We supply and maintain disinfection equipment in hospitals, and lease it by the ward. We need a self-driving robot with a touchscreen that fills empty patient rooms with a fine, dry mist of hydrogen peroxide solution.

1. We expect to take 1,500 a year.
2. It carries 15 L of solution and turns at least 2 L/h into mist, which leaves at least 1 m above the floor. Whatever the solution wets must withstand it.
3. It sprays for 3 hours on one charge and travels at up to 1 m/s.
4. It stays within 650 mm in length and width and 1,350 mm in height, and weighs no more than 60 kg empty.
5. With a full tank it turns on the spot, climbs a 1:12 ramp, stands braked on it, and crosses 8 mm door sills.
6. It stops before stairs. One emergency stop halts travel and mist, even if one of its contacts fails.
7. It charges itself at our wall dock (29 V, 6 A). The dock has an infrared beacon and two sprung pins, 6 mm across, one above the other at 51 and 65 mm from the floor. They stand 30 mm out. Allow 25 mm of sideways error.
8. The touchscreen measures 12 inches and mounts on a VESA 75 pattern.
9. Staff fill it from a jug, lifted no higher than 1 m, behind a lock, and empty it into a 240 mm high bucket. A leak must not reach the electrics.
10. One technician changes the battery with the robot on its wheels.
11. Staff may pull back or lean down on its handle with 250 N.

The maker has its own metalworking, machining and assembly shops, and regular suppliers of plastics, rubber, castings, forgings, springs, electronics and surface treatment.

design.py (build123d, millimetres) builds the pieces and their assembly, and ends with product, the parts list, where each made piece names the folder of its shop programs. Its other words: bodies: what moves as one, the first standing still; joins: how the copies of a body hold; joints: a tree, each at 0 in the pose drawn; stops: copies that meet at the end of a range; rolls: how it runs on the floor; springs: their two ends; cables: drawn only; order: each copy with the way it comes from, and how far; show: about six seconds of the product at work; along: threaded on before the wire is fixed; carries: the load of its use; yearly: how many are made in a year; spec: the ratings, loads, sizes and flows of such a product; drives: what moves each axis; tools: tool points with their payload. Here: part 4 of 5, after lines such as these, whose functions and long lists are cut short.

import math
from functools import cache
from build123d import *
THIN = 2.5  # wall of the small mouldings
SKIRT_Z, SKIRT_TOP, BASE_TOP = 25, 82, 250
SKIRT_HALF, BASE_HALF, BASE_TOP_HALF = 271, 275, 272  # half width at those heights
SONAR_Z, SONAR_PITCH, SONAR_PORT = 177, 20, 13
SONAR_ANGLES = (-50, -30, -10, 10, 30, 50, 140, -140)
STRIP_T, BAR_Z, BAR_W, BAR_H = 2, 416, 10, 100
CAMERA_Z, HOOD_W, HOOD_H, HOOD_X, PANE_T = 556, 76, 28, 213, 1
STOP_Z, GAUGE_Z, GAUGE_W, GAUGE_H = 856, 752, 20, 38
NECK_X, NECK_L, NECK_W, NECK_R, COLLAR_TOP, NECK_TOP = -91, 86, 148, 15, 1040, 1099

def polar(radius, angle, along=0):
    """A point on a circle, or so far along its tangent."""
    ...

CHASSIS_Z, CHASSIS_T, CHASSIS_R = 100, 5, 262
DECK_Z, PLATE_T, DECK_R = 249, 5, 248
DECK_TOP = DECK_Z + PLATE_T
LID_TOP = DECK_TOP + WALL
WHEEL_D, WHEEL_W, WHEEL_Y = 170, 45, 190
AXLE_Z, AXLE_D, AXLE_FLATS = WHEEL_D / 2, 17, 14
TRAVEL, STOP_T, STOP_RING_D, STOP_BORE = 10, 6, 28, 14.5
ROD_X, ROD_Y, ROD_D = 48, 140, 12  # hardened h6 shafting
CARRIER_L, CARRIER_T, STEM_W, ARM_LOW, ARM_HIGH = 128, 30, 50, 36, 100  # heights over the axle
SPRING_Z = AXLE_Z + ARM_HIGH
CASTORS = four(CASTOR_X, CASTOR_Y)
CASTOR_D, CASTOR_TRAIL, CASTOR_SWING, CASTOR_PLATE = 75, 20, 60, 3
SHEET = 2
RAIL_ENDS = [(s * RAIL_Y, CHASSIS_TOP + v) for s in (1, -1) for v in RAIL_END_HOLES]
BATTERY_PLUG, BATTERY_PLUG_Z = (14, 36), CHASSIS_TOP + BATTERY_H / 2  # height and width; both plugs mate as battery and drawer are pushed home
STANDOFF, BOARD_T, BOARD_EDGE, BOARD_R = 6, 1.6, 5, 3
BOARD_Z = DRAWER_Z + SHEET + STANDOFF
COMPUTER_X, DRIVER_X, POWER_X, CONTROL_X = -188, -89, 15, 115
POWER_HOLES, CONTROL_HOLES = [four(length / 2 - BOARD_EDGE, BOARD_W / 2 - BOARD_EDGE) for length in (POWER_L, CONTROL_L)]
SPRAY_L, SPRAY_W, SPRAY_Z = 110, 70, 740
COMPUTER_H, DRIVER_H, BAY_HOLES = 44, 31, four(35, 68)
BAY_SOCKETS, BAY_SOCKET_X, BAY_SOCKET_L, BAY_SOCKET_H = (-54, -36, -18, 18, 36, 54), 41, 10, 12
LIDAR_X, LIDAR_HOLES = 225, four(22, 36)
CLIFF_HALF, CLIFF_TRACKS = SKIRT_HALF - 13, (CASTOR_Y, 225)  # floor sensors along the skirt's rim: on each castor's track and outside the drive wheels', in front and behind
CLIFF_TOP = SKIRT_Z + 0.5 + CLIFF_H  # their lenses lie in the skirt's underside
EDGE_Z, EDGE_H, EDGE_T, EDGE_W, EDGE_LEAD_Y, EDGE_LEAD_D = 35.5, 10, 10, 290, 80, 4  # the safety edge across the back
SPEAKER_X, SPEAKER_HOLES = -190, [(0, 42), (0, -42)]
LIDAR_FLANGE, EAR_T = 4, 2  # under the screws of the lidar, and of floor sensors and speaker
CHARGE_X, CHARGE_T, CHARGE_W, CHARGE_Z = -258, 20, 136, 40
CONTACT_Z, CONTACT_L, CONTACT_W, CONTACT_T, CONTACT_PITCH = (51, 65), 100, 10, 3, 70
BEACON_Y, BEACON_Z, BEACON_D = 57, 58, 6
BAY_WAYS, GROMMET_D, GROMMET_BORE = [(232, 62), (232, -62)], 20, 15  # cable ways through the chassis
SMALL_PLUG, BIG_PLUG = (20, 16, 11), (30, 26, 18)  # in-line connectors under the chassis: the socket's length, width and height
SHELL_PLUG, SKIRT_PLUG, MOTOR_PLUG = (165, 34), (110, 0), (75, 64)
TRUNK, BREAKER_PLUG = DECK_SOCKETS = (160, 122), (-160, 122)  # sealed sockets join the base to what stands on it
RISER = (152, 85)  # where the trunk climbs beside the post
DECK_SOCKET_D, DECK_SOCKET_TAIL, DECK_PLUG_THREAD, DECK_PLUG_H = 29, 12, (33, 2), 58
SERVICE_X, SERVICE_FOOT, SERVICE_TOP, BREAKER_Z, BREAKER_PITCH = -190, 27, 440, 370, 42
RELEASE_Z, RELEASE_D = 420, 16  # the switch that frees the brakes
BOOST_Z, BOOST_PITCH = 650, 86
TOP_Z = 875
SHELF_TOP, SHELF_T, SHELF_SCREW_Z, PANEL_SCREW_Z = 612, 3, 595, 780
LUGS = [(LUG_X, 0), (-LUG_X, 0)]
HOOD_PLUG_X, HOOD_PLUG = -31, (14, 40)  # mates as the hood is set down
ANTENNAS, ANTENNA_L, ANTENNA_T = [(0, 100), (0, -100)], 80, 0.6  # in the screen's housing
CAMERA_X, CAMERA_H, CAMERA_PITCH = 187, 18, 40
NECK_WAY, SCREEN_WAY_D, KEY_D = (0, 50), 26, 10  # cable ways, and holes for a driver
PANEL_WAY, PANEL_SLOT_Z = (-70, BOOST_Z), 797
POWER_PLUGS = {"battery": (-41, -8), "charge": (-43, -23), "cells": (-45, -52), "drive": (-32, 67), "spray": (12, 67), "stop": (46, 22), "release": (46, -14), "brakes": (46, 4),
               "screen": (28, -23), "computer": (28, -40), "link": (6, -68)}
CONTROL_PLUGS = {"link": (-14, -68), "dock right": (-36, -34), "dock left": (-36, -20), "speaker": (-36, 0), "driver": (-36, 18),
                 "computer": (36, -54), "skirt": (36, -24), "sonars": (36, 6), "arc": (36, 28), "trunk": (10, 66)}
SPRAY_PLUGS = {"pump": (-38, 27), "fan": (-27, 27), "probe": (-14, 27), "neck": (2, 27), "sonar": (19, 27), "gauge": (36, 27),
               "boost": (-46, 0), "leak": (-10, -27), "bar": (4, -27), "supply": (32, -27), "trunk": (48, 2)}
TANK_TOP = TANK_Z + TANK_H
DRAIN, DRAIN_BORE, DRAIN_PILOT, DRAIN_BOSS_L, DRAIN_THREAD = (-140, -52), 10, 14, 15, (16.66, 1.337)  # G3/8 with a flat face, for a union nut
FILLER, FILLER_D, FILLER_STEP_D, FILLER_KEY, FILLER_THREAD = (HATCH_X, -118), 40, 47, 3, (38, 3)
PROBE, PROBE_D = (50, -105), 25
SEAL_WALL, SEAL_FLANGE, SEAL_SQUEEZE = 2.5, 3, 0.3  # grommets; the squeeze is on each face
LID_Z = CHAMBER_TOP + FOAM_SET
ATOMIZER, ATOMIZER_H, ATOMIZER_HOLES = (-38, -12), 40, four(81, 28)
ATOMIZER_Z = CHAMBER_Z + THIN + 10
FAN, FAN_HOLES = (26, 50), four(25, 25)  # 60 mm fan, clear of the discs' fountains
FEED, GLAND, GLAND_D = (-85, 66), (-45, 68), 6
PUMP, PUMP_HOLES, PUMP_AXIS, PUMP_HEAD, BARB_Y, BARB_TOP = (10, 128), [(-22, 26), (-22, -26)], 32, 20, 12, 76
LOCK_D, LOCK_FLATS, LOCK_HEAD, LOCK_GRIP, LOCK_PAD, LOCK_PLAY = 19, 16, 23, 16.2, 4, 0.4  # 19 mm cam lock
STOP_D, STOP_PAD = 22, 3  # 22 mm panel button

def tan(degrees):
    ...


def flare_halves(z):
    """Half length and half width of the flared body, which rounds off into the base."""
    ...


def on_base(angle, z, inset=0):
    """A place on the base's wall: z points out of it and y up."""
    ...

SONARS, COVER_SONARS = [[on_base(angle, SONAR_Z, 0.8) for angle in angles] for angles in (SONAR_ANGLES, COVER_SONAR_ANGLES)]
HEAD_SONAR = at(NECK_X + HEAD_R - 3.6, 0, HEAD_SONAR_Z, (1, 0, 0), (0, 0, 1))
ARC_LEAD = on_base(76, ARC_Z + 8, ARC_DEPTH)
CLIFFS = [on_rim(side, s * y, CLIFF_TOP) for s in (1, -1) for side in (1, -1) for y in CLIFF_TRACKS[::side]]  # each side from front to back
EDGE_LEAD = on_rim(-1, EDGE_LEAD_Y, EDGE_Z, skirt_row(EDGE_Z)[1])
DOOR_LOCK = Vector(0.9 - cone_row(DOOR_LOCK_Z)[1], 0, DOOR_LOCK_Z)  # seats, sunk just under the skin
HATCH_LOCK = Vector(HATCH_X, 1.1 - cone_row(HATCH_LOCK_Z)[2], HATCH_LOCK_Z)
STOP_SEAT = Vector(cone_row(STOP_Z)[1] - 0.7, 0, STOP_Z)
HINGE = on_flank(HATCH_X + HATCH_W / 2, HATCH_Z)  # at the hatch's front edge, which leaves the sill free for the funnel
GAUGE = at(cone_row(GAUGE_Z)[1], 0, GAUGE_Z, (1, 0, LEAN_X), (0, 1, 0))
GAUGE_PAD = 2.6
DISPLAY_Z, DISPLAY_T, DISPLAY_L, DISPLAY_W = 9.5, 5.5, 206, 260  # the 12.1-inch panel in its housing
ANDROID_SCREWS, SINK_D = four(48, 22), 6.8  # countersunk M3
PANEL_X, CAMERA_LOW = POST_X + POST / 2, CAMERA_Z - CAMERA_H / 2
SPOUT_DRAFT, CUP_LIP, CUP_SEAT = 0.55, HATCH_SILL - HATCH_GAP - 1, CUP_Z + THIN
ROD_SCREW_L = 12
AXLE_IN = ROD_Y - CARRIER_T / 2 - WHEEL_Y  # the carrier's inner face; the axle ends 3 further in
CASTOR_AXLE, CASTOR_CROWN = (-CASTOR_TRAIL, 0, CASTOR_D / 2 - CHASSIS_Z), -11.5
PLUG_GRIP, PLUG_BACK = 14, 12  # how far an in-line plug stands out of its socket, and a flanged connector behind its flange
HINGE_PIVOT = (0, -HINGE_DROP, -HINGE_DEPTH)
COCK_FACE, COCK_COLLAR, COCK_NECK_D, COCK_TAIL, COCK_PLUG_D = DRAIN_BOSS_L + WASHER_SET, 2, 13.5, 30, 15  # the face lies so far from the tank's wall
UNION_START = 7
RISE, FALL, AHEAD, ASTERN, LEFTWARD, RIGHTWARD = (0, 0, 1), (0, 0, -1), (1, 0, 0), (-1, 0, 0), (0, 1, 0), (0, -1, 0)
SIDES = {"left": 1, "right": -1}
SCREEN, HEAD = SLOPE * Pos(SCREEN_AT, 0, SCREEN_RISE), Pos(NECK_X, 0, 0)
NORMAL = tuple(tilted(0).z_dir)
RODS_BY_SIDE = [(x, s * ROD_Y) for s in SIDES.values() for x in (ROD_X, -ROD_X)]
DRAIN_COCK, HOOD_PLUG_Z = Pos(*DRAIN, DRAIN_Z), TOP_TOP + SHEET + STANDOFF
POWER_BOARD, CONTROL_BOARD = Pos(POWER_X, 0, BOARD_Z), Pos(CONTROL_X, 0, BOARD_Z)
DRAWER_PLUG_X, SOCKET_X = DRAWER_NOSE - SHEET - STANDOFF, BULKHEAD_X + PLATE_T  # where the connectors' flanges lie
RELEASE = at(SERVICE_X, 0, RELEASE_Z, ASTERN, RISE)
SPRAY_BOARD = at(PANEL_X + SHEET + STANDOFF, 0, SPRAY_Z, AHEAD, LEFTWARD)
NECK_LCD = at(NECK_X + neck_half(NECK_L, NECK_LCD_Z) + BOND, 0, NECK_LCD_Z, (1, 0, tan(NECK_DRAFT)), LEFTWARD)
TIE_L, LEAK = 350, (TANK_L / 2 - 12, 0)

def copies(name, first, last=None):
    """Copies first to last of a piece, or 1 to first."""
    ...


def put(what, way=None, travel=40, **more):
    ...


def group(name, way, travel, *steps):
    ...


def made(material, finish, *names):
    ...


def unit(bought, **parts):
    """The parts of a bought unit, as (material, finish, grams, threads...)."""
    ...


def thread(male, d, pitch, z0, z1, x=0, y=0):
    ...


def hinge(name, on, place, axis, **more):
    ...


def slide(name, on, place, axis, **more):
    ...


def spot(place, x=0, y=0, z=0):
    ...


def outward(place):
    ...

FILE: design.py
FASTENERS = {  # screws in tapped holes have a locking patch
    "ISO7380 M6x8": ["Castor bolt"], "ISO10511 M3": ["Strip nut"], "ISO10511 M4": ["Seam nut"], "ISO7040 M6": ["Tie nut"], f"ROD M6x{TIE_L}": ["Tie rod"],
    "ISO7380 M6x14": ["Chassis screw"], "ISO7380 M6x16": ["Deck screw", "Post screw"], "ISO4762 M5x30": ["Clamp screw", "Shelf screw"],
    "ISO7380 M5x8": ["Skirt screw"], "ISO7380 M5x10": ["Hood screw", "Tab screw"], "ISO7380 M5x12": ["Panel screw"], "ISO7380 M5x20": ["Base screw"], "ISO7380 M5x25": ["Service screw"],
    "ISO10642 M4x16": ["Block screw"], "ISO7380 M4x6": ["Speaker screw"], "ISO7380 M4x8": ["Lidar screw", "Bracket screw", "Neck screw", "Cover screw"], "ISO7380 M4x10": ["Pump screw", "Screen screw"],
    "ISO7380 M4x12": ["Rail screw", "Gate screw", "Seam screw"], "ISO10642 M3x6": ["Computer screw"], "TAPPING 2.9x9.5": ["Floor sensor screw", "Bezel screw"],
    "ISO7045 M3x6": ["Bay screw", "Board screw", "Camera screw", "Connector screw"], "ISO7045 M3x8": ["Breaker screw"], "ISO10642 M3x30": ["Strip screw"], "INSERT M4x6": ["Screen insert"],
    "TAPPING 3.5x9.5": ["Atomizer screw"], "TAPPING 3.5x13": ["Chamber foot screw", "Lid screw", "Bowl screw"], "TAPPING 3.5x32": ["Head screw"], "TAPPING 3.5x38": ["Fan screw"], "TAPPING 5.5x22": ["Handle screw"],
    "STANDOFF M3x8": ["Standoff"], "CLINCH M4": ["Clinch nut M4"], "CLINCH M5": ["Clinch nut M5"], "MAGNET 12x3": ["Magnet"], "ORING 225x2": ["Head O-ring"], "ORING 3.5x1.5": ["Screw O-ring"],
}
WETTED = {"TAPPING": {"material": "stainless steel 316", "finish": "stainless steel"}, "ORING": {"material": "silicone"}}  # these bear peroxide
WHITE, BLACK, SILVER, ALUMINIUM, STEEL = "#ecebe6 plastic", "#121214 plastic", "#a9a9a4 plastic", "aluminium", "zinc steel"
PIECES = {
    **made("ABS", WHITE, "Base shell", "Base cover", "Lower shell left", "Lower shell right", "Rear door", "Upper shell", "Hatch", "Handle", "Screen back", "Screen bezel", "Neck", "Head bowl"),
    **made("ABS", BLACK, "Band left", "Band right", "Front strip", "Top cover"), **made("ABS", SILVER, "Shoulder", "Head ring"),
    **made("ABS", "#9c9c98 plastic", "Skirt"), **made("ABS", "#38383a plastic", "Lidar bezel"),
    **made("PC", BLACK, "Front panel"), **made("PC", "#3a2cf0 plastic", "Light arc", "Light bar"), **made("PC", "#85857f plastic", "Lidar window"), **made("acrylic", "#26262a plastic", "Camera window"),
    **made("PP", WHITE, "Head cap", "Mist chamber", "Chamber lid", "Filler cup"), **made("PP", "light grey plastic", "Mist duct", "Suction pipe"),
    **made("HDPE", "#e4e2d2 plastic", "Tank"), **made("ABS", "dark grey plastic", "Waste pipe"), **made("acetal (POM)", BLACK, "Charge block"),
    **made("mild steel S235", STEEL, "Chassis plate"),
    **made("steel DC01", STEEL, "Drawer", "Gate", "Service panel", "Electrics panel", "Handle bracket", "Neck bracket", "Screen bracket"),
    **made("aluminium 5052-H32", ALUMINIUM, "Deck", "Bulkhead", "Shelf", "Top plate"), **made("aluminium 6063-T6", ALUMINIUM, "Rail"), **made("aluminium 6061-T6", ALUMINIUM, "Carrier", "Axle clamp", "Pillar", "Post", "Tank bar"),
    **made("hardened shaft steel", "ground steel", "Guide rod"), **made("stainless steel 304", "stainless steel", "Spring"), **made("brass C260", "nickel", "Charge strip"),
    **made("rubber NR", "black rubber", "Stop ring"), **made("foam", "black rubber", "Chamber gasket", "Battery pad", "Display pad"), **made("FR4", "green", "Power board", "Control board", "Spray board"),
    **{name: {"bought": bought, **WETTED.get(bought.split()[0], {})} for bought, names in FASTENERS.items() for name in names},
    **unit("hub servo motor 24 V 200 W, 170 mm tyre, 5 N m, 12 N m peak, 4096-line encoder, spring-applied brake 4 N m, 24 V 8 W",
           Hub_motor_stator=("steel", "copper", 1700), Hub_motor_rotor=("aluminium", "dark grey paint", 1090), Tyre=("rubber", "black rubber", 400),
           Hub_bearing_inner_ring=("steel", "steel", 14), Hub_bearing_outer_ring=("steel", "steel", 25)),
    **unit("swivel plate castor, 75 mm polyurethane wheel, 20 mm trail, 75 kg", Castor_plate=(STEEL, STEEL, 153), Castor_fork=(STEEL, STEEL, 194), Castor_wheel=("rubber", "grey", 87)),
    **unit("linear ball bush 12 x 21 x 30, standard, 410 N", Bush=("bearing steel", "ground steel", 32)),
    **unit(f"flanged button head screw M6 x {ROD_SCREW_L}, ISO 7380-2", Rod_screw=(STEEL, STEEL, 4.3, thread(True, 6, 1, 0, -ROD_SCREW_L))),
    **{piece: entry for name, rating in (("Trunk", "26 poles, 5 A"), ("Breaker", "2 poles of 50 A and 3 of 5 A")) for piece, entry in unit(f"sealed circular connector for a 29 mm hole, {rating}", **{
        f"{name}_socket": ("pa6", BLACK, 28, thread(True, DECK_SOCKET_D, 1, 0, -14), thread(True, *DECK_PLUG_THREAD, 3, 18)), f"{name}_plug": ("pa6", BLACK, 50, thread(False, *DECK_PLUG_THREAD, 6, 18))}).items()},
    **unit("panel nut M29 x 1", Socket_nut=("pa6", BLACK, 1.5, thread(False, DECK_SOCKET_D, 1, 0, -3))),
    **unit("latching in-line connector, 6 poles, on an adhesive foot", Shell_socket=("pa6", BLACK, 3), Shell_plug=("pa6", BLACK, 3)),
    **unit("latching in-line connector, 12 poles, on an adhesive foot", Skirt_socket=("pa6", BLACK, 3), Skirt_plug=("pa6", BLACK, 3)),
    **unit("latching in-line connector, 3 poles of 20 A and 14 of 2 A, on an adhesive foot", Motor_socket=("pa6", BLACK, 14), Motor_plug=("pa6", BLACK, 14)),
    **unit("floating drawer connector, 16 poles, 3 A", Hood_socket=("pa6", BLACK, 12), Hood_plug=("pa6", BLACK, 16)),
    **unit("floating modular drawer connector, 12 poles of 40 A and 96 of 5 A", Drawer_socket=("pa6", BLACK, 85), Drawer_plug=("pa6", BLACK, 110)),
    **unit("floating blade plug for a slide-in battery, 2 poles, 45 A", Battery_plug=("pa6", BLACK, 22)),
    **unit("slide-in lithium iron phosphate battery 24 V 30 Ah, 40 A, with protection board and thermistor", Battery=("pvc", "#2858b0 plastic", 6500)),
    **unit("two-channel hub servo driver 24 V, 2 x 15 A, CAN and enable input, whose outputs are open when its supply is cut", Motor_driver=(ALUMINIUM, "black paint", 420)),
    **unit("fanless navigation computer 12 V 20 W", Navigation_computer=(ALUMINIUM, "dark grey paint", 750)),
    **unit("lidar 25 m, 270 degrees, 12 V 2 W", Lidar=("pc", BLACK, 160)),
    **unit("depth camera, USB, 5 V 2 W", Depth_camera=(ALUMINIUM, "black paint", 45, *[thread(False, 3, 0.5, 0, 6, y=s * CAMERA_PITCH / 2) for s in (1, -1)])),
    **unit("ultrasonic range sensor from 30 mm, RS485, 5 V, waterproof", Sonar=("abs", "#2a2a2a plastic", 12)),
    **unit("infrared floor sensor 5 V, with a switching output, 2 ms", Floor_sensor=("abs", BLACK, 4)),
    **unit("self-adhesive safety edge 10 x 10 x 300, with an 8k2 end resistor", Safety_edge=("rubber EPDM", "#9c9c98 rubber", 22)),

    **unit("infrared receiver 38 kHz 3.3 V, in a 6 mm sleeve", Dock_receiver=("abs", BLACK, 1)),
    **unit("boxed loudspeaker 8 ohm 5 W", Speaker=("abs", BLACK, 130)),
    **unit("rocker circuit breaker 30 A 32 V DC", Main_breaker=("pa6", BLACK, 60, *[thread(False, 3, 0.5, 0, -8, y=s * BREAKER_PITCH / 2) for s in (1, -1)])),
    **unit("rotary selector switch 16 mm, two positions, one changeover contact, 3 A 24 V DC", Release_switch=("pa6", BLACK, 12, thread(True, RELEASE_D, 1, 0, -12)), Release_switch_nut=(STEEL, STEEL, 2.5, thread(False, RELEASE_D, 1, 0, -3))),
    **unit("potted boost converter 24 V to 45 V 4 A", Boost_converter=(ALUMINIUM, ALUMINIUM, 290)),
    **unit("self-adhesive strip antenna for Wi-Fi and 4G", Antenna=("pet", BLACK, 1)),
    **unit("filter mat 100 x 48 x 6, open-cell foam with an adhesive rim", Intake_filter=("foam", "dark grey rubber", 1)),
    **unit("self-adhesive blue LED strip 5 V 3 W, 10 x 820", Arc_lamp=("silicone", "white plastic", 18)),
    **unit("self-adhesive blue LED strip 5 V 0.4 W, 8 x 98", Bar_lamp=("silicone", "white plastic", 2)),
    **unit("12.1-inch LCD with touch glass, 12 V 6 W", Display=("glass", "#30342e plastic", 620)),
    **unit("Android board with Wi-Fi, 4G by eSIM, and amplifier, 12 V 5 W", Screen_computer=("FR4", "green", 55, *[thread(False, 3, 0.5, 0, 3.6, u, v) for u, v in ANDROID_SCREWS])),
    **unit("4-inch serial LCD module 5 V", Neck_display=("glass", "#5c626a plastic", 45)),
    **unit("ten-step LED level display 5 V", Level_display=("abs", "#6a4cf0 plastic", 8)),
    **unit("emergency stop button 22 mm, low 34 mm head, twist release, 2 NC", Stop_button_body=("stainless steel", "stainless steel", 35, thread(True, STOP_D, 1, 0, -14)), Stop_button_head=(ALUMINIUM, "#b0141e paint", 12),
           Stop_button_nut=(STEEL, STEEL, 4, thread(False, STOP_D, 1, 0, -3))),
    **unit("keyed cam lock, 19 mm barrel, straight 35 mm cam", Lock_barrel=("zinc die-cast", "chrome", 17.6, thread(True, LOCK_D, 1, 0, -16)), Lock_plug=("zinc die-cast, with a zinc steel cam", STEEL, 22.5),
           Lock_nut=(STEEL, STEEL, 3.2, thread(False, LOCK_D, 1, 0, -3))),
    **unit("concealed gooseneck hinge 30 mm, stainless, for bonding", Hinge_leaf=("stainless steel", "stainless steel", 12), Hinge_arm=("stainless steel", "stainless steel", 40)),
    **unit("ultrasonic atomizer, six discs, 45 V 150 W, 3 L/h, stainless 316, with level cut-off", Atomizer=("stainless steel 316", "stainless steel", 1100)),
    **unit("axial fan 60 x 60 x 25 with brushless motor, 24 V 6 W, 65 m3/h, 135 Pa, 6800 rpm", Fan_frame=("pbt, glass-filled", BLACK, 38), Fan_rotor=("pbt, glass-filled, on a steel ring magnet", "dark grey plastic", 26)),
    **unit("fan guard with filter mat 60 x 60", Fan_filter=("abs", BLACK, 6)),
    **unit("peristaltic pump with gear motor, 24 V 10 W, 600 ml/min, 8 mm barbs", Pump_body=("pp", "light grey plastic", 230), Pump_rotor=("acetal", "white plastic", 15)),
    **unit("HDPE spin-weld nipple G3/8, flat-faced", Drain_boss=("hdpe", "white plastic", 4, thread(True, *DRAIN_THREAD, DRAIN_BOSS_L, 4))),
    **unit("EPDM flat washer for a G3/8 union, 15 x 10 x 2", Drain_washer=("rubber EPDM", "black rubber", 0.3)),
    **unit("PP angle drain cock with G3/8 union nut and 12 mm barb, 9 mm bore", Drain_cock_body=("pp", "white plastic", 9), Drain_cock_plug=("pp", "blue plastic", 5),
           Drain_cock_nut=("pp", "white plastic", 3, thread(False, *DRAIN_THREAD, UNION_START, COCK_FACE))),
    **unit("silicone hose 12 x 16, 590 long", Drain_hose=("silicone", "#e8e4d8 rubber", 60)),
    **unit("stainless spring hose clip 16 mm", Drain_clip=("stainless steel", "stainless steel", 2.5)),
    **unit("PE grip stopper for a 12 mm bore", Hose_stopper=("hdpe", "white plastic", 2)),
    **unit("PP flush filler neck, with strainer and vented screw plug", Filler_neck=("pp", "white plastic", 11, thread(False, *FILLER_THREAD, 1.5, -11)), Filler_cap=("pp", "blue plastic", 10, thread(True, *FILLER_THREAD, 1.5, -8.5))),
    **unit("PP reed-chain level probe, 290 mm in steps of 5 mm, RS485, 5 V", Level_probe=("pp", "white plastic", 40)),
    **unit("leak sensor 5 V", Leak_sensor=("abs", BLACK, 3)),
    **unit("EPDM tank grommet for 40 mm pipe", Filler_seal=("rubber EPDM", "black rubber", 6)),
    **{f"{name} seal": {"bought": "EPDM tank grommet for 25 mm pipe", "material": "rubber EPDM", "finish": "black rubber", "grams": 4} for name in ("Probe", "Overflow")},
    **unit("EPDM pipe sleeve 63 x 68, flanged", Duct_foot_seal=("rubber EPDM", "black rubber", 11)),
    **unit("EPDM pipe sleeve 54 x 59, flanged", Duct_top_seal=("rubber EPDM", "black rubber", 8)),
    **unit("EPDM tank grommet for 8 mm pipe", Suction_seal=("rubber EPDM", "black rubber", 1.5)),
    **unit("EPDM grommet for 6 mm cable", Cable_grommet=("rubber EPDM", "black rubber", 1)),
    **{f"{name} grommet": {"bought": f"push-in rubber grommet for a 20 mm hole, 20 x 15, {t} mm panel", "material": "rubber", "finish": "black rubber", "grams": 2}
       for name, t in (("Panel", SHEET), ("Shelf", SHELF_T), ("Plate", PLATE_T))},
    **unit("silicone hose 8 x 12, 150 long", Suction_hose=("silicone", "#e8e4d8 rubber", 11)),
    **unit("silicone hose 8 x 12, 300 long", Feed_hose=("silicone", "#e8e4d8 rubber", 22)),
    **unit("stainless spring hose clip 12 mm", Hose_clip=("stainless steel", "stainless steel", 1.5)),
}

BODIES = {"frame": ["Chassis plate-1"]}
JOINTS, STOPS, SPRINGS, DRIVES, DRIVE_STEPS = [], [], [], [], []
for k, (side, s) in enumerate(SIDES.items(), 1):
    carrier, wheel, hub = f"{side} suspension", f"{side} wheel", (0, s * WHEEL_Y, AXLE_Z)
    bushes, screws = copies("Bush", 4 * k - 3, 4 * k), copies("Clamp screw", 4 * k - 3, 4 * k)
    fixed, turning = [f"Hub motor stator-{k}", *copies("Hub bearing inner ring", 2 * k - 1, 2 * k)], [f"Hub motor rotor-{k}", f"Tyre-{k}", *copies("Hub bearing outer ring", 2 * k - 1, 2 * k)]
    BODIES |= {carrier: [f"Carrier-{k}", f"Axle clamp-{k}", *bushes, *screws, *fixed], wheel: turning}
    JOINTS += [slide(carrier, "frame", (ROD_X, s * ROD_Y, AXLE_Z + ARM_HIGH), RISE, range=[-TRAVEL, TRAVEL]), hinge(wheel, carrier, hub, LEFTWARD)]  # the lower half of the travel is for dips
    STOPS += [{"joint": carrier, "at": -TRAVEL, "between": [f"Carrier-{k}", f"Stop ring-{2 * k - 1}"]}, {"joint": carrier, "at": TRAVEL, "between": [f"Axle clamp-{k}", f"Stop ring-{2 * k + 3}"]}]
    SPRINGS += [{"copy": f"Spring-{n}", "from": [carrier, [*RODS_BY_SIDE[n - 1], SPRING_Z]], "to": ["frame", [*RODS_BY_SIDE[n - 1], DECK_Z]]} for n in (2 * k - 1, 2 * k)]
    DRIVES += [{"joint": wheel, "by": [fixed[0], turning[0]], "rated": 5, "peak": 12, "speed": 675, "brake": True}]
    DRIVE_STEPS += [*group(carrier, RISE, 170, put(f"Carrier-{k}"), put(bushes[::2], RISE), put(bushes[1::2], FALL)), put(fixed + turning, FALL, 180), put(f"Axle clamp-{k}", FALL), put(screws, FALL)]
for k, (x, y) in enumerate(CASTORS, 1):
    BODIES |= {f"castor swivel {k}": [f"Castor fork-{k}"], f"castor wheel {k}": [f"Castor wheel-{k}"]}
    JOINTS += [hinge(f"castor swivel {k}", "frame", (x, y, CHASSIS_Z + CASTOR_CROWN), RISE), hinge(f"castor wheel {k}", f"castor swivel {k}", (x - CASTOR_TRAIL, y, CASTOR_D / 2), LEFTWARD)]
BODIES |= {"door": ["Rear door-1", "Lock barrel-1", "Lock nut-1", *copies("Magnet", 2)], "door lock": ["Lock plug-1"], "hatch": ["Hatch-1", "Hinge arm-1", "Lock barrel-2", "Lock nut-2"], "hatch lock": ["Lock plug-2"],
           "filler cap": ["Filler cap-1"], "drain cock": ["Drain cock plug-1"], "stop button": ["Stop button head-1"], "fan": ["Fan rotor-1"], "pump": ["Pump rotor-1"]}
JOINTS += [
    slide("door", "frame", DOOR_LOCK, ASTERN, range=[0, 200], comes_out=True, after={"door lock": 90}, holds_by=["Magnet-1", "Service panel-1"]),  # it stands on its sill; the magnets hold its foot and the lock its top
    hinge("door lock", "door", DOOR_LOCK, ASTERN, range=[0, 90], holds_by=["Lock plug-1", "Lock barrel-1"]),
    hinge("hatch", "frame", spot(HINGE, *HINGE_PIVOT), Plane(HINGE).x_dir, range=[0, 90], after={"hatch lock": 90}, holds_by="hand"),
    hinge("hatch lock", "hatch", HATCH_LOCK, RIGHTWARD, range=[0, 90], holds_by=["Lock plug-2", "Lock barrel-2"]),
    {**hinge("filler cap", "frame", (*FILLER, CUP_SEAT), RISE, range=[0, 1440]), "type": "screw", "pitch": FILLER_THREAD[1], "comes_out": True},
    hinge("drain cock", "frame", spot(DRAIN_COCK), RISE, range=[0, 90], holds_by=["Drain cock plug-1", "Drain cock body-1"]),
    slide("stop button", "frame", STOP_SEAT, ASTERN, range=[0, 4], holds_by=["Stop button head-1", "Stop button body-1"]),
    hinge("fan", "frame", (*FAN, LID_Z + THIN), RISE),
    hinge("pump", "frame", (*PUMP, SHELF_TOP + PUMP_AXIS), AHEAD),
]
DRIVES += [{"joint": "fan", "by": ["Fan frame-1", "Fan rotor-1"], "rated": 0.004, "peak": 0.006, "speed": 40800},
           {"joint": "pump", "by": ["Pump body-1", "Pump rotor-1"], "rated": 0.1, "peak": 0.3, "speed": 1800}]


def joined(how, piece, *others):
    return [[other if other[-1].isdigit() else f"{other}-1", piece if piece[-1].isdigit() else f"{piece}-1", how] for other in others]


# Clinch nuts and standoffs are swaged into their sheets, hoses are pushed over barbs, the ball bushes are set in retaining compound, and pads, mat, safety edge, antennas and lamps are on adhesive tape
JOINS = [
    *joined("glue", "Carrier-1", *copies("Bush", 4)), *joined("glue", "Carrier-2", *copies("Bush", 5, 8)), *joined("glue", "Chassis plate", *copies("Stop ring", 8), "Shell socket", "Skirt socket", *copies("Motor socket", 2)),
    *joined("press", "Drawer", *copies("Standoff", 8), *copies("Standoff", 17, 26)), *joined("glue", "Bulkhead", *copies("Battery pad", 2)), *joined("press", "Gate", *copies("Clinch nut M4", 7, 8)),
    *joined("glue", "Skirt", "Safety edge"), *joined("glue", "Base cover", *copies("Sonar", 10, 11)), *joined("press", "Electrics panel", *copies("Standoff", 9, 14)), *joined("press", "Charge block", *copies("Dock receiver", 2)),
    *joined("press", "Shelf", *copies("Clinch nut M5", 8), *copies("Clinch nut M4", 2)), *joined("press", "Screen bracket", *copies("Standoff", 15, 16)), *joined("press", "Screen back", *copies("Screen insert", 4)),
    *joined("press", "Neck bracket-1", *copies("Clinch nut M4", 3, 4)), *joined("press", "Neck bracket-2", *copies("Clinch nut M4", 5, 6)),
    *joined("glue", "Lidar bezel", "Skirt", "Lidar window"), *joined("glue", "Head bowl", "Sonar-9"), *joined("glue", "Base shell", "Arc lamp", "Light arc", "Waste pipe", "Leak sensor", *copies("Sonar", 8)),
    *joined("press", "Tank", "Filler seal", "Overflow seal", "Suction seal", "Probe seal"), *joined("press", "Probe seal", "Level probe"), *joined("weld", "Tank", "Drain boss"),
    *joined("press", "Chamber lid", "Cable grommet", "Duct foot seal"), *joined("press", "Mist duct", "Duct foot seal", "Duct top seal"),
    *joined("press", "Filler cup", "Filler seal"), *joined("weld", "Filler cup", "Filler neck"), *joined("press", "Suction pipe", "Suction seal", "Suction hose"), *joined("press", "Pump body", "Suction hose", "Feed hose"), *joined("press", "Chamber lid", "Feed hose"),
    *joined("snap", "Shelf", "Shelf grommet"), *joined("snap", "Electrics panel", "Panel grommet"), *joined("snap", "Chassis plate", *copies("Plate grommet", 2)), *joined("snap", "Top plate", "Plate grommet-3"),
    *joined("clamp", "Suction hose", *copies("Hose clip", 2)), *joined("clamp", "Feed hose", *copies("Hose clip", 3, 4)), *joined("press", "Drain hose", "Drain cock body", "Hose stopper"), *joined("clamp", "Drain hose", "Drain clip"),
    *joined("glue", "Lower shell left", "Front strip", "Band left"), *joined("glue", "Lower shell right", "Band right"),
    *joined("glue", "Front strip", "Camera window", "Light bar"), *joined("glue", "Light bar", "Bar lamp"), *joined("glue", "Rear door", *copies("Magnet", 2)),
    *joined("glue", "Upper shell", "Hinge leaf", "Intake filter", "Handle", "Shoulder", "Front panel"), *joined("glue", "Shoulder", "Top cover"), *joined("glue", "Hatch", "Hinge arm"), *joined("glue", "Front panel", "Level display"),
    *joined("glue", "Screen back", *copies("Display pad", 4), *copies("Antenna", 2)), *joined("glue", "Neck", "Neck display"),
]

# Service, with the robot on its wheels: base cover off (2 screws), gate off (4), then battery and drawer slide out backward and unplug themselves. Castors and hub motors are bolted and plugged from below.
# To change the atomizer's discs: head off (4 screws), duct out, hood off (2 screws), then the lid slides out backward (8 screws).
ORDER = [
    put("Chassis plate"), put(copies("Plate grommet", 2), RISE, 15),
    *[put([f"Castor {part}-{k}" for part in ("plate", "fork", "wheel")], FALL, 110) for k in range(1, 5)],
    *[put([f"Castor bolt-{k}" for k in range(first, 17, 2)], path=[[0, 0, -24], [0, 25 * s, 0], [0, 0, -90]]) for first, s in ((1, 1), (2, -1))],
    put(["Lidar-1", "Speaker-1", "Shell socket-1", "Skirt socket-1", *copies("Motor socket", 2)], FALL, 110), put(copies("Lidar screw", 4) + copies("Speaker screw", 2), FALL, 15),
    *group("charging port", FALL, 110, put("Charge block"), put(copies("Charge strip", 2) + copies("Dock receiver", 2), ASTERN), put(copies("Strip screw", 4), ASTERN), put(copies("Strip nut", 4), AHEAD, 15)),
    put(copies("Block screw", 2), RISE),
    put(copies("Guide rod", 4) + copies("Pillar", 6), RISE), put(copies("Chassis screw", 6) + copies("Rod screw", 4), FALL, 20), put(copies("Stop ring", 4), RISE, 155), put(copies("Stop ring", 5, 8), FALL),
    *DRIVE_STEPS, put(copies("Spring", 4), RISE, 75),
    put(copies("Motor plug", 2), path=[[-18, 0, 0], [0, 0, -100]]), put(copies("Rail", 2), RISE, 150), put(copies("Rail screw", 6), FALL, 20),
    *group("bulkhead", AHEAD, 80, put("Bulkhead"), put(copies("Battery pad", 2), ASTERN, 10), put(["Battery plug-1", "Drawer socket-1"], AHEAD), put(copies("Connector screw", 7, 10), AHEAD, 20)), put(copies("Rail screw", 7, 10), AHEAD, 20),
    *group("deck", RISE, 60, put("Deck"), put(copies("Post", 4), RISE), put(copies("Post screw", 4), FALL), put(copies("Tie rod", 4), RISE), put(copies("Tie nut", 4), FALL),
           put(["Trunk socket-1", "Breaker socket-1"], RISE), put(copies("Socket nut", 2), FALL)),
    put(copies("Deck screw", 6) + copies("Rod screw", 5, 8), RISE),
    *group("base shell", RISE, 870, put("Base shell"), *[put(f"Sonar-{k}", -Vector(outward(place)), 20) for k, place in enumerate(SONARS, 1)], put("Arc lamp", RISE), put("Light arc", RISE), put("Waste pipe", FALL), put("Leak sensor", RISE)),
    put(copies("Base screw", 4), RISE), put("Shell plug", path=[[10, 0, 0], [0, 0, -100]]),
    put("Skirt plug", path=[[-12, 0, 0], [0, 0, -100]]),
    *group("skirt", FALL, 110, put("Skirt"), put(copies("Floor sensor", 8), RISE, 70), put(copies("Floor sensor screw", 16), RISE, 20), put("Safety edge", ASTERN), put("Lidar bezel", AHEAD), put("Lidar window", AHEAD)),
    put(copies("Skirt screw", 4), FALL, 90),
    *group("service panel", RISE, 60, put("Service panel"), put("Main breaker", AHEAD), put(copies("Breaker screw", 2), ASTERN), put("Release switch", ASTERN), put("Release switch nut", AHEAD)),
    put(copies("Service screw", 2), RISE), put(["Trunk plug-1", "Breaker plug-1"], RISE),
    *group("tank", RISE, 630, put("Tank"), put("Drain boss", ASTERN), put("Drain washer", ASTERN), put(["Drain cock body-1", "Drain cock plug-1", "Drain cock nut-1"], ASTERN),
           put(["Filler seal-1", "Overflow seal-1", "Suction seal-1", "Probe seal-1"], RISE), put("Level probe", RISE, 310)),
    put(copies("Tank bar", 2), RISE), put(copies("Tie nut", 5, 8), RISE),
    *group("mist maker", RISE, 320, put("Shelf"), put("Shelf grommet", RISE, 15), put(copies("Clinch nut M5", 4) + copies("Clinch nut M4", 2), FALL, 10), put(copies("Clinch nut M5", 5, 6), ASTERN, 10), put(copies("Clinch nut M5", 7, 8), AHEAD, 10),
           put(["Pump body-1", "Pump rotor-1"], RISE), put(copies("Pump screw", 2), RISE, 20),
           put("Mist chamber", RISE, 140), put(copies("Chamber foot screw", 4), FALL), put("Atomizer", RISE, 150), put(copies("Atomizer screw", 4), RISE, 20),
           put("Chamber gasket", RISE), put("Chamber lid", RISE, 60), put(copies("Lid screw", 8), RISE), put(["Cable grommet-1", "Duct foot seal-1"], RISE),
           put(["Fan frame-1", "Fan rotor-1"], RISE), put("Fan filter", RISE), put(copies("Fan screw", 4), RISE, 50)),
    *group("electrics panel", AHEAD, 60, put("Electrics panel"), put("Panel grommet", AHEAD, 15), put(copies("Standoff", 9, 14), ASTERN, 15), put(["Spray board-1", "Boost converter-1"], AHEAD, 80), put(copies("Board screw", 9, 14), AHEAD, 15),
           put("Depth camera", AHEAD), put(copies("Camera screw", 2), FALL, 15)),
    put(copies("Shelf screw", 2) + copies("Panel screw", 2), AHEAD), put(copies("Shelf screw", 3, 4), ASTERN), put("Suction pipe", RISE, 450),
    *group("suction hose", RISE, 30, put("Suction hose"), put(copies("Hose clip", 2), FALL, 15)), *group("feed hose", RISE, 30, put("Feed hose"), put(copies("Hose clip", 3, 4), FALL, 15)),
    *group("lower body", RISE, 760, put("Lower shell left"), put("Lower shell right", RIGHTWARD), put(copies("Seam screw", 2), FALL, 20),
           *[put(f"Seam nut-{k}", path=[[0, 0, 8.5], [-math.copysign(60, x), 0, 0], [0, 0, 430]]) for k, (x, _) in enumerate(LUGS, 1)],
           put("Front strip", AHEAD), put(["Camera window-1", "Light bar-1"], AHEAD), put("Bar lamp", ASTERN), put("Band left", RISE), put("Band right", RISE),
           *group("door", ASTERN, 220, put("Rear door"), put(copies("Magnet", 2), AHEAD, 10), put("Lock barrel-1", ASTERN), put("Lock nut-1", AHEAD)), put("Lock plug-1", AHEAD)),
    put(copies("Tab screw", 4), RISE), put("Drain hose", in_place="threaded"), put("Drain clip", along="Drain hose-1"), put("Hose stopper", ASTERN),
    *group("filler", RISE, 200, put("Filler cup"), put("Filler neck", RISE, 60)), put("Filler cap", RISE),
    *group("top plate", RISE, 40, put("Top plate"), put("Plate grommet-3", RISE), put("Hood socket", FALL), put(copies("Connector screw", 2), FALL, 15)), put(copies("Post screw", 5, 8), RISE),
    *[step for k, way in ((1, RIGHTWARD), (2, LEFTWARD)) for step in group(f"neck bracket {k}", RISE, 110, put(f"Neck bracket-{k}"), put(copies("Clinch nut M4", 2 * k + 1, 2 * k + 2), way, 10))],
    put(copies("Bracket screw", 4), RISE, 15),
    *group("hood", RISE, 480, put("Upper shell"), put(["Hinge leaf-1", "Hinge arm-1"], LEFTWARD), put("Hatch", RIGHTWARD), put("Lock barrel-2", RIGHTWARD), put("Lock nut-2", LEFTWARD), put("Lock plug-2", LEFTWARD),
           put("Intake filter", AHEAD), put("Handle", ASTERN, 80), put("Handle bracket", AHEAD), put(copies("Handle screw", 4), AHEAD), put("Shoulder", RISE),
           *group("front panel", AHEAD, 60, put("Front panel"), put(["Stop button body-1", "Stop button head-1"], AHEAD, 50), put("Stop button nut", ASTERN, 50), put("Level display", -Vector(outward(GAUGE)), 15)),
           put("Top cover", NORMAL, 90),
           *group("screen bracket", FALL, 120, put("Screen bracket"), put(copies("Standoff", 15, 16), FALL, 15), put("Hood plug", RISE), put(copies("Connector screw", 3, 4), RISE, 15)),
           *group("screen", NORMAL, 40, put("Screen back"), put(copies("Screen insert", 4), -Vector(NORMAL), 10), put(["Screen computer-1", *copies("Antenna", 2), *copies("Display pad", 4)], NORMAL),
                  put(copies("Computer screw", 4), -Vector(NORMAL), 10), put("Display", NORMAL), put("Screen bezel", NORMAL), put(copies("Bezel screw", 4), -Vector(NORMAL), 15)),
           put(copies("Screen screw", 4), -Vector(NORMAL), 15)),
    put(copies("Hood screw", 2), RISE, 190), put("Mist duct", RISE, 300), put("Duct top seal", RISE, 20),
    *group("head", RISE, 110, put("Neck"), put("Neck display", AHEAD, 15), put("Head bowl", RISE), put(copies("Bowl screw", 4), RISE), put("Sonar-9", ASTERN, 20),
           put("Head ring", RISE), put(["Head O-ring-1", *copies("Screw O-ring", 4)], RISE), put("Head cap", RISE), put(copies("Head screw", 4), FALL, 70)),
    put(copies("Neck screw", 2), LEFTWARD), put(copies("Neck screw", 3, 4), RIGHTWARD),
    *group("drawer", ASTERN, 490, put("Drawer"), put(copies("Standoff", 8) + copies("Standoff", 17, 24), FALL, 15), put(copies("Standoff", 25, 26), AHEAD, 15), put("Drawer plug", ASTERN), put(copies("Connector screw", 5, 6), ASTERN, 20),
           put(["Power board-1", "Control board-1", "Navigation computer-1", "Motor driver-1"], RISE, 70), put(copies("Board screw", 8) + copies("Bay screw", 8), RISE, 15)),
    put("Battery", ASTERN, 480), *group("gate", ASTERN, 60, put("Gate"), put(copies("Clinch nut M4", 7, 8), AHEAD, 10)), put(copies("Gate screw", 4), ASTERN, 60),
    *group("base cover", ASTERN, 50, put("Base cover"), *[put(f"Sonar-{k}", -Vector(outward(place)), 20) for k, place in enumerate(COVER_SONARS, 10)]), put(copies("Cover screw", 2), ASTERN, 50),
]


def cable(d, finish, *corners, rides=("frame", 0)):
    """Straight runs between corners, each rounded to a little over three diameters. The first points may ride on another body."""
    spots = [Vector(p) for p in corners]
    ways = [(b - a).normalized() for a, b in zip(spots, spots[1:])]
    through = [(spots[0], ways[0])]
    for corner, before, after in zip(spots[1:], ways, ways[1:]):
        lead = 3.2 * d * tan(before.get_angle(after) / 2)
        through += [(corner - before * lead, before), (corner + after * lead, after)]
    through.append((spots[-1], ways[-1]))
    return {"d": d, "finish": f"{finish} rubber", "through": [[rides[0] if k < rides[1] else "frame", [round(v, 2) for v in p], [round(v, 3) for v in way]] for k, (p, way) in enumerate(through)]}


def plug(board, place, lane, shift=0):
    """From the top of a plug, straight out to a lane so far over its board."""
    return [spot(board, place[0], place[1] + shift, z) for z in (BOARD_T + 7, lane)]


def power(name, lane, shift=0):
    return plug(POWER_BOARD, POWER_PLUGS[name], lane, shift)


def control(name, lane, shift=0):
    return plug(CONTROL_BOARD, CONTROL_PLUGS[name], lane, shift)


def spray(name, lane=24):
    return plug(SPRAY_BOARD, SPRAY_PLUGS[name], lane)


def way(centre, radius, turn, *heights):
    """Up or down a cable way, at one place round its middle."""
    u, v = polar(radius, turn)
    return [(centre[0] + u, centre[1] + v, z) for z in heights]


def under_deck(centre, turn, z):
    """Up from a height into the back of a deck socket."""
    return way(centre, 9, turn, z, DECK_Z - DECK_SOCKET_TAIL)


def over_deck(centre, turn, top):
    return way(centre, 9, turn, DECK_TOP + DECK_PLUG_H, top)


def trunk(turn, top):
    """Out of the trunk's plug, over to the post and up beside it."""
    return over_deck(TRUNK, turn, 335) + way(RISER, 9, turn, 400, top)


def under_hood(y, z):
    return [(HOOD_PLUG_X, y, z), (HOOD_PLUG_X, y, TOP_Z - EAR_T - 12)]


def in_hood(y, z):
    return [(HOOD_PLUG_X, y, HOOD_PLUG_Z + 12), (HOOD_PLUG_X, y, z)]


def socket(x, y):
    """The mouth of an angled plug on the computer or the motor driver."""
    return x + BAY_SOCKET_X + BAY_SOCKET_L / 2, y, BOARD_Z + (COMPUTER_H if x == COMPUTER_X else DRIVER_H) + BAY_SOCKET_H / 2


def to_nose(name, x=DRAWER_PLUG_X - 32):
    """On the drawer: straight from x into the back of its plug."""
    return [(x, *POLES[name]), (DRAWER_PLUG_X - PLUG_BACK, *POLES[name])]


def from_socket(name, x):
    """In the frame: out of the back of the drawer's socket, as far as x."""
    return [(SOCKET_X + PLUG_BACK, *POLES[name]), (x, *POLES[name])]


def down_from(name, x, side, radius, turn, z):
    """From the drawer's socket down through the grommet on that side of the chassis, to a height."""
    return from_socket(name, x) + way(BAY_WAYS[side < 0], radius, turn, 125, z)


def from_battery(y, x):
    return [(SOCKET_X + PLUG_BACK, y, BATTERY_PLUG_Z), (x, y, BATTERY_PLUG_Z)]


def on_sensor(k, along):
    """Out of a floor sensor's top, up to the skirt's loom."""
    return [spot(CLIFFS[k], along, 0, z) for z in (0, LOOM_Z - CLIFF_TOP)]


def rim_link(k, s):
    """From one floor sensor along the skirt's rim to the next one astern."""
    first, last = [round(math.degrees(math.atan2(s * CLIFFS[n].position.Y, CLIFFS[n].position.X))) for n in (k, k + 1)]
    between = [(*spot(on_base(s * angle, SKIRT_TOP, BASE_HALF - CLIFF_HALF))[:2], LOOM_Z) for angle in range(first + 15, last - 9, 15)]
    return cable(3, "grey", *on_sensor(k, 8 * s), *between, *on_sensor(k + 1, -8 * s)[::-1])


def slot(name):
    """Through the panel's slot to a plug on the spray board's upper edge."""
    out = spray(name)[::-1]
    return [(PANEL_X - 14, out[0][1], PANEL_SLOT_Z), (*out[0][:2], PANEL_SLOT_Z), *out]


def sonar_link(k):
    """From one sonar along the wall to the next."""
    first, last = sorted(SONAR_ANGLES)[k:k + 2]
    between = [spot(on_base(angle, SONAR_Z, 15)) for angle in range(first + 10, last, 20)]
    return cable(3, "black", spot(on_base(first, SONAR_Z, 15), 8.5), *between, spot(on_base(last, SONAR_Z, 15), -8.5))


NECK_HOLE, POLE_X, NUT_X = (NECK_X, NECK_WAY[1]), SERVICE_X + SHEET + 44, CHARGE_X + CHARGE_T + 2
BAR_BACK, SHELL_Z, MOTOR_Z, LOOM_Z = flare_halves(BAR_Z + 40)[0] - 2, CHASSIS_Z - 6, CHASSIS_Z - BIG_PLUG[2] / 2, CLIFF_TOP + 11
LOW, HIGH = 37, 50  # the drawer plug's two rows of poles, over the boards
POLES = {name: (y, BOARD_Z + row) for row, poles in (
    (LOW, {"left motor": 60, "battery plus": 51, "battery minus": 44, "frame": 36, "arc": 28, "speaker": 18, "dock left": 12, "sonars": 6, "dock right": -6, "skirt": -24, "charge plus": -36, "charge minus": -43, "cells": -50, "right motor": -60}),
    (HIGH, {"release": 62, "trunk": 54, "spray": 45, "camera": 36, "network": 29, "stop": 22, "screen": 14, "brakes": -14, "lidar": -45})) for name, y in poles.items()}

# Rails: the battery gives 24 V 40 A, through the 30 A breaker to the power board. The dock's 29 V 6 A comes in by an ideal diode (a MOSFET with its controller) and a 10 A fuse, and goes by a lead of its own to the battery's side of the breaker:
#   switched off, the robot is dead and still charges. A bleeder keeps the bare strips dead.
#   24 V drive, 20 A self-resetting breaker, behind both stop relays: motor driver, which feeds each hub motor by its lead (phases, Hall sensors, encoder, thermistor).
#   24 V spray, 10 A self-resetting breaker, behind both stop relays: spray board, whose three switches run the pump, the fan and the boost converter (45 V 4 A for the atomizer).
#   24 V 0.7 A for the two brakes, in the motors' leads: from the stop button's contact A, through a relay that closes with stop relay B. They close when either channel opens or the supply fails.
#     The release switch behind the rear door feeds them instead of the stop loop, so the robot wheels freely with its drives cut; a diode keeps that feed from running back into the loop. A flat battery's reserve is enough for that.
#   12 V 3 A, twice: navigation computer (which feeds lidar and depth camera); screen computer (which feeds the display and has the antennas).
#   5 V 3 A, by the link: control board, with the base's ten sonars (RS485), eight floor sensors, speaker and arc lamp; its 3.3 V feeds the dock receivers and the safety edge.
#   5 V 3 A, made on the spray board from the trunk's unswitched 24 V: level probe, two small displays, the head's sonar, leak sensor and bar lamp. The trunk is also their RS485 line.
#     Its plug has five poles at both boards, as no other lead has. A TVS array guards each of the control board's two RS485 sockets, and two resistors there bias the idle bus.
#   Each of the stop button's two NC contacts feeds the coil of one stop relay, through the hood's plug; contact B also feeds the precharge relay, so that either contact alone cuts the rails off.
#   The control board closes relay A, charges the rail through the precharge relay and its resistor, closes relay B and opens the precharge relay. It reads both contacts and the rail behind each relay,
#   and won't start on a welded or stuck contact, or before a stop is acknowledged. It commands the driver over CAN and an enable wire.
# From 0.5 m/s, with 20 ms of delay, it stops in 79 mm; at any angle it has 93 mm or more to go, once a floor sensor has met an edge, before a wheel does.
#   It goes faster only forward, over floor that the depth camera has seen. It reverses at 0.1 m/s with its current limited to 60 N, and the safety edge stops it within 5 mm.
# Ties, ring terminals, the small plugs in the neck and behind the base cover, and the slack that lets skirt, cover, lid and head be drawn off are not drawn
CABLES = [
    # On the drawer
    *[cable(4.5, colour, *power("battery", LOW, s * 3.6), *to_nose(f"battery {pole}", x)) for colour, s, pole, x in (("red", 1, "plus", 32), ("black", -1, "minus", 36))],
    *[cable(3.5, colour, *power("charge", LOW, s * 2.5), (20, s * 2 - 31, BOARD_Z + LOW), (60, s * 2 - 31, BOARD_Z + LOW), *to_nose(f"charge {pole}", 120)) for colour, s, pole in (("red", 1, "plus"), ("black", -1, "minus"))],
    cable(3.5, "red", *power("cells", LOW), *to_nose("cells", 0)),
    cable(7, "black", *power("drive", LOW), socket(DRIVER_X, 54)),
    cable(6.5, "black", socket(DRIVER_X, 36), (-25, 36, BOARD_Z + LOW), *to_nose("left motor", 20)),
    cable(6.5, "black", socket(DRIVER_X, -54), *to_nose("right motor", -31)),
    cable(4, "grey", *control("driver", 29), (-5, 18, BOARD_Z + 29), (-25, 18, BOARD_Z + LOW), socket(DRIVER_X, 18)),
    cable(6, "grey", *power("link", 29), *control("link", 29)[::-1]),
    cable(5, "black", *power("computer", HIGH), socket(COMPUTER_X, -36)),
    cable(4, "grey", *control("computer", HIGH), socket(COMPUTER_X, -54)),
    *[cable(2.5, "grey", *control(name, lane), (115, POLES[name][0], BOARD_Z + lane), *to_nose(name, 140)) for name, lane in (("dock right", 21), ("dock left", 21), ("speaker", 21))],
    *[cable(d, "black", *control(name, LOW), to_nose(name)[1]) for name, d in (("skirt", 5), ("sonars", 3), ("arc", 3))],
    cable(6, "black", *power("spray", HIGH), *to_nose("spray", 110)),
    cable(5, "grey", *control("trunk", HIGH), *to_nose("trunk", 158)),
    cable(4, "yellow", *power("stop", HIGH), to_nose("stop")[1]),
    cable(4, "yellow", *power("release", HIGH + 8), (95, 40, BOARD_Z + HIGH + 8), (135, POLES["release"][0], BOARD_Z + HIGH + 8), *to_nose("release", 160)),
    cable(3.5, "black", *power("brakes", HIGH - 6), (110, POLES["brakes"][0], BOARD_Z + HIGH - 6), *to_nose("brakes")),
    cable(5, "black", *power("screen", HIGH), (75, -23, BOARD_Z + HIGH), *to_nose("screen", 130)),
    cable(5, "blue", socket(COMPUTER_X, 18), (-110, 18, BOARD_Z + HIGH), *to_nose("network", -60)),
    cable(4, "black", socket(COMPUTER_X, 36), to_nose("camera")[1]),
    cable(4, "black", socket(COMPUTER_X, -18), (-20, -18, BOARD_Z + HIGH), (20, -31, BOARD_Z + HIGH), (60, -31, BOARD_Z + HIGH), *to_nose("lidar", 120)),
    cable(2, "green", *[spot(CONTROL_BOARD, *CONTROL_HOLES[0], z) for z in (BOARD_T + 2.4, 23)], (CONTROL_X + CONTROL_HOLES[0][0], POLES["frame"][0], BOARD_Z + 23), *to_nose("frame", CONTROL_X + CONTROL_HOLES[0][0])),
    # From the bulkhead: battery and breaker, and the trunk, whose 26 cores take the poles from "trunk" to "screen"
    cable(4.5, "red", *from_battery(12, 222), (222, 103, 160), (170, 103, 205), (-120, 103, 205), *under_deck(BREAKER_PLUG, -90, 205)),
    *[cable(4.5, "red", *over_deck(BREAKER_PLUG, turn, z), (POLE_X, 25, z), (POLE_X, 2.5, z)) for turn, z in ((-90, BREAKER_Z - 14), (90, BREAKER_Z + 14))],
    cable(4.5, "red", *from_socket("battery plus", 222), (222, 109, 232), (170, 109, 218), (-100, 109, 218), *under_deck(BREAKER_PLUG, 90, 218)),
    cable(4.5, "black", *from_battery(-4, 222), *from_socket("battery minus", 222)[::-1]),
    cable(3.5, "red", *from_battery(5, 228), (228, -20, 150), *from_socket("cells", 220)[::-1]),
    cable(4, "yellow", *from_socket("release", 220), (220, 103, 238), (170, 103, 226), (-60, 103, 226), (-120, 103, 223), *under_deck(BREAKER_PLUG, 0, 223)),
    cable(4, "yellow", *over_deck(BREAKER_PLUG, 0, RELEASE_Z), (-145, 0, RELEASE_Z), spot(RELEASE, z=-26)),
    cable(2, "green", *from_socket("frame", 214), (214, *RAIL_ENDS[1]), (SOCKET_X + 2.2, *RAIL_ENDS[1])),  # bonds the frame to the circuit's ground
    cable(12, "black", *from_socket("camera", 247), (244, TRUNK[1], 198), *way(TRUNK, 0, 0, 198, DECK_Z - DECK_SOCKET_TAIL)),

    # Under the chassis
    *[lead for side, s in SIDES.items() for lead in (
        cable(6.5, "black", *down_from(f"{side} motor", 232, s, 4, s * 90, 79), (185, s * 66, 81), (150, s * 62, 82), (125, s * 62, MOTOR_Z), (MOTOR_PLUG[0] + BIG_PLUG[0], s * 62, MOTOR_Z)),
        cable(2.5, "black", *down_from("brakes", 243, s, 6, s * 22, 73), (228, s * 76, 73), (195, s * 73, 86), (150, s * 71, MOTOR_Z), (MOTOR_PLUG[0] + BIG_PLUG[0], s * 71, MOTOR_Z)),
        cable(6.5, "black", (0, s * (WHEEL_Y + AXLE_IN - 3), AXLE_Z), (0, s * MOTOR_PLUG[1], AXLE_Z), (MOTOR_PLUG[0] - PLUG_GRIP, s * MOTOR_PLUG[1], MOTOR_Z), rides=(f"{side} suspension", 2)))],
    *[cable(3.5, colour, *down_from(f"charge {pole}", x, -1, 5.5, turn, 74), (200, y, 74), (-110, y, 74), (-150, s * 50, z), (NUT_X, s * 50, z), (NUT_X, s * (CONTACT_PITCH / 2 + 3), z))
      for colour, pole, s, x, turn, y, z in (("red", "plus", 1, 226, 145, -48, CONTACT_Z[1]), ("black", "minus", -1, 226, 182, -53, CONTACT_Z[0]))],
    *[cable(2.5, "grey", *down_from(f"dock {side}", x, 1, 5.8, turn, 74), (220, y, 74), (-60, y, 74), (-150, s * 44, BEACON_Z), (NUT_X + 26, s * 44, BEACON_Z), (NUT_X + 12, s * BEACON_Y, BEACON_Z), (NUT_X - 2, s * BEACON_Y, BEACON_Z))
      for (side, s), x, turn, y in zip(SIDES.items(), (234, 238), (-90, -60), (50, 46))],
    cable(2.5, "grey", *down_from("speaker", 231, 1, 5.8, -120, 80), (200, 44, 80), (150, 44, 80), (-110, 0, 80), (SPEAKER_X + 35, 0, 80)),
    cable(4, "black", *down_from("lidar", 238, -1, 5.2, 40, 82), (LIDAR_X + 11, -29, 82)),
    *[cable(3, "black", *down_from(name, x, 1, 5.5, turn, 86), (200, y, 88), (u, y, z), (u, SHELL_PLUG[1] + v, z), (SHELL_PLUG[0] - SMALL_PLUG[0], SHELL_PLUG[1] + v, z))
      for name, x, turn, y, u, v, z in (("sonars", 228, -150, 52, 134, -2, SHELL_Z - 3), ("arc", 227, -180, 56, 129, -6, SHELL_Z - 2))],
    cable(5, "black", *down_from("skirt", 232, -1, 4.6, 95, 83), (200, -42, 83), (165, 0, SHELL_Z), (SKIRT_PLUG[0] + SMALL_PLUG[0], 0, SHELL_Z)),
    # In the skirt
    *[lead for k, s in ((0, 1), (4, -1)) for lead in (
        cable(3, "grey", (SKIRT_PLUG[0] - PLUG_GRIP, s * 3, SHELL_Z), (80, s * 3, SHELL_Z), (80, s * 3, 32), (200, s * 45, 32), (235, s * 60, 32), (250, s * 85, LOOM_Z), *on_sensor(k, -8 * s)[::-1]),
        *[rim_link(n, s) for n in range(k, k + 3)])],
    cable(3, "black", spot(EDGE_LEAD, y=1), spot(EDGE_LEAD, y=16), spot(EDGE_LEAD, 0, 26, LOOM_Z - EDGE_Z), *on_sensor(3, 8)[::-1]),
    # In the base shell
    cable(3, "black", (SHELL_PLUG[0] + PLUG_GRIP, SHELL_PLUG[1], SHELL_Z - 2), (195, SHELL_PLUG[1], 89), (263, SHELL_PLUG[1], 89), (263, SHELL_PLUG[1], 135), spot(SONARS[3], 0, -32, -15), spot(SONARS[3], 0, -18, -15)),
    *[sonar_link(k) for k in range(len(SONAR_ANGLES) - 1)],
    cable(3, "black", spot(SONARS[6], 8.5, 13, -15), spot(on_base(155, SONAR_Z + 13, 15)), spot(COVER_SONARS[0], -8.5, 13, -15)),
    cable(3, "black", spot(COVER_SONARS[0], 8.5, 0, -15), spot(COVER_SONARS[1], -8.5, 0, -15)),
    cable(2.5, "grey", spot(ARC_LEAD, z=-0.5), spot(ARC_LEAD, z=-13), *[spot(on_base(angle, SONAR_Z + 35, 12)) for angle in (62, 46, 30, 18)], (262, SHELL_PLUG[1] + 27, SONAR_Z + 10), (262, SHELL_PLUG[1] + 27, 140), (262, SHELL_PLUG[1] + 5, 118), (262, SHELL_PLUG[1] + 5, 89),
          (195, SHELL_PLUG[1] + 5, 89), (SHELL_PLUG[0] + PLUG_GRIP, SHELL_PLUG[1] + 5, SHELL_Z - 2)),
    # Above the deck
    cable(6, "black", *trunk(120, 660), (156, 84, SPRAY_Z - 27), *spray("supply", 34)[::-1]),
    cable(5, "grey", *trunk(300, 620), (174, 84, 660), (166, 84, SPRAY_Z + 2), *spray("trunk", 30)[::-1]),
    cable(4, "yellow", *trunk(60, 640), (158, 100, 680), (158, 100, 790), (150, 50, 846), (40, 15, 846), *under_hood(15, 846)),
    cable(4, "yellow", *in_hood(15, 916), (HOOD_PLUG_X, 70, 916), (142, 70, 898), (155, 45, STOP_Z), (155, 5.3, STOP_Z)),
    cable(5, "black", *trunk(180, 838), (60, 5, 838), *under_hood(5, 838)),
    cable(5, "blue", *trunk(240, 600), (138, 66, 640), (138, 66, 830), (60, -5, 832), *under_hood(-5, 840)),
    *[cable(5, colour, *in_hood(s * 5, 926), (HOOD_PLUG_X, s * 60, 926), (50, s * 60, 926), spot(SCREEN, 0, s * 4, -57), spot(SCREEN, 0, s * 4, THIN - 2)) for colour, s in (("black", 1), ("blue", -1))],
    cable(4, "black", *trunk(0, 500), (CAMERA_X - 6, 60, CAMERA_Z), (CAMERA_X - 6, 31, CAMERA_Z)),
    *[cable(1.2, "black", spot(SCREEN, -20, v - math.copysign(7, v), THIN + 1), spot(SCREEN, -20, math.copysign(29, v), THIN + 2.8)) for _, v in ANTENNAS],
    cable(0.4, "orange", spot(SCREEN, 0, 29, THIN + 2.8), spot(SCREEN, 0, 60, THIN + 2.8), spot(SCREEN, 0, 60, DISPLAY_Z)),
    cable(5, "black", *spray("boost", 36), (151, -25, BOOST_Z + 58), (151, -25, BOOST_Z + 37)),
    cable(GLAND_D, "black", (151, -37, BOOST_Z), (151, *PANEL_WAY), (102, *PANEL_WAY), (102, PANEL_WAY[0], 822), *way(GLAND, 0, 0, 822, ATOMIZER_Z + 20), (GLAND[0], ATOMIZER[1] + 38, ATOMIZER_Z + 20)),
    cable(3, "grey", *way((PUMP[0] - 20, PUMP[1]), 0, 0, SHELF_TOP + PUMP_AXIS + 17, 678), (85, PUMP[1], 678), (PANEL_X - 14, SPRAY_PLUGS["pump"][0], 700), *slot("pump")),
    cable(2.5, "grey", (FAN[0] + 30, FAN[1], LID_Z + 4.5), (FAN[0] + 38, FAN[1] - 9, LID_Z + 4.5), (FAN[0] + 38, 0, LID_Z + 4.5), (FAN[0] + 42, SPRAY_PLUGS["fan"][0], PANEL_SLOT_Z), *slot("fan")[1:]),
    cable(3, "grey", *way(PROBE, 0, 0, TANK_TOP + SEAL_FLANGE + 8, 650), (85, -60, 690), (PANEL_X - 24, SPRAY_PLUGS["probe"][0], 730), (PANEL_X - 24, SPRAY_PLUGS["probe"][0], PANEL_SLOT_Z), *slot("probe")[1:]),
    cable(3, "grey", spot(NECK_LCD, 36, 0, -7), spot(NECK_LCD, 36, 0, -22), (-72, 38, 1040), *way(NECK_HOLE, 3, -45, 1000, 854), (70, 42, 854), (85, SPRAY_PLUGS["neck"][0], PANEL_SLOT_Z), *slot("neck")[1:]),
    cable(3, "black", spot(HEAD_SONAR, z=-19), spot(HEAD_SONAR, z=-42), (-50, 38, 1124), *way(NECK_HOLE, 3, 135, 1120, 858), (80, 56, 858), (95, SPRAY_PLUGS["sonar"][0], PANEL_SLOT_Z), *slot("sonar")[1:]),
    cable(3, "grey", *spray("gauge", 30), (166, -15, 846), *under_hood(-15, 846)),
    cable(3, "grey", *in_hood(-15, 916), (HOOD_PLUG_X, -70, 916), (120, -70, 905), (168, -45, 850), spot(GAUGE, -20, 0, -22), spot(GAUGE, z=-22), spot(GAUGE, z=-GAUGE_PAD - 6)),
    cable(2.5, "grey", (BAR_BACK, 0, BAR_Z + 40), (BAR_BACK - 14, 0, BAR_Z + 40), (170, 44, 500), (170, 44, 685), *spray("bar")[::-1]),
    cable(2.5, "grey", *way(LEAK, 0, 0, LID_TOP + 8, 520), (140, 0, 520), (170, -44, 530), (170, -44, 685), *spray("leak")[::-1]),
]
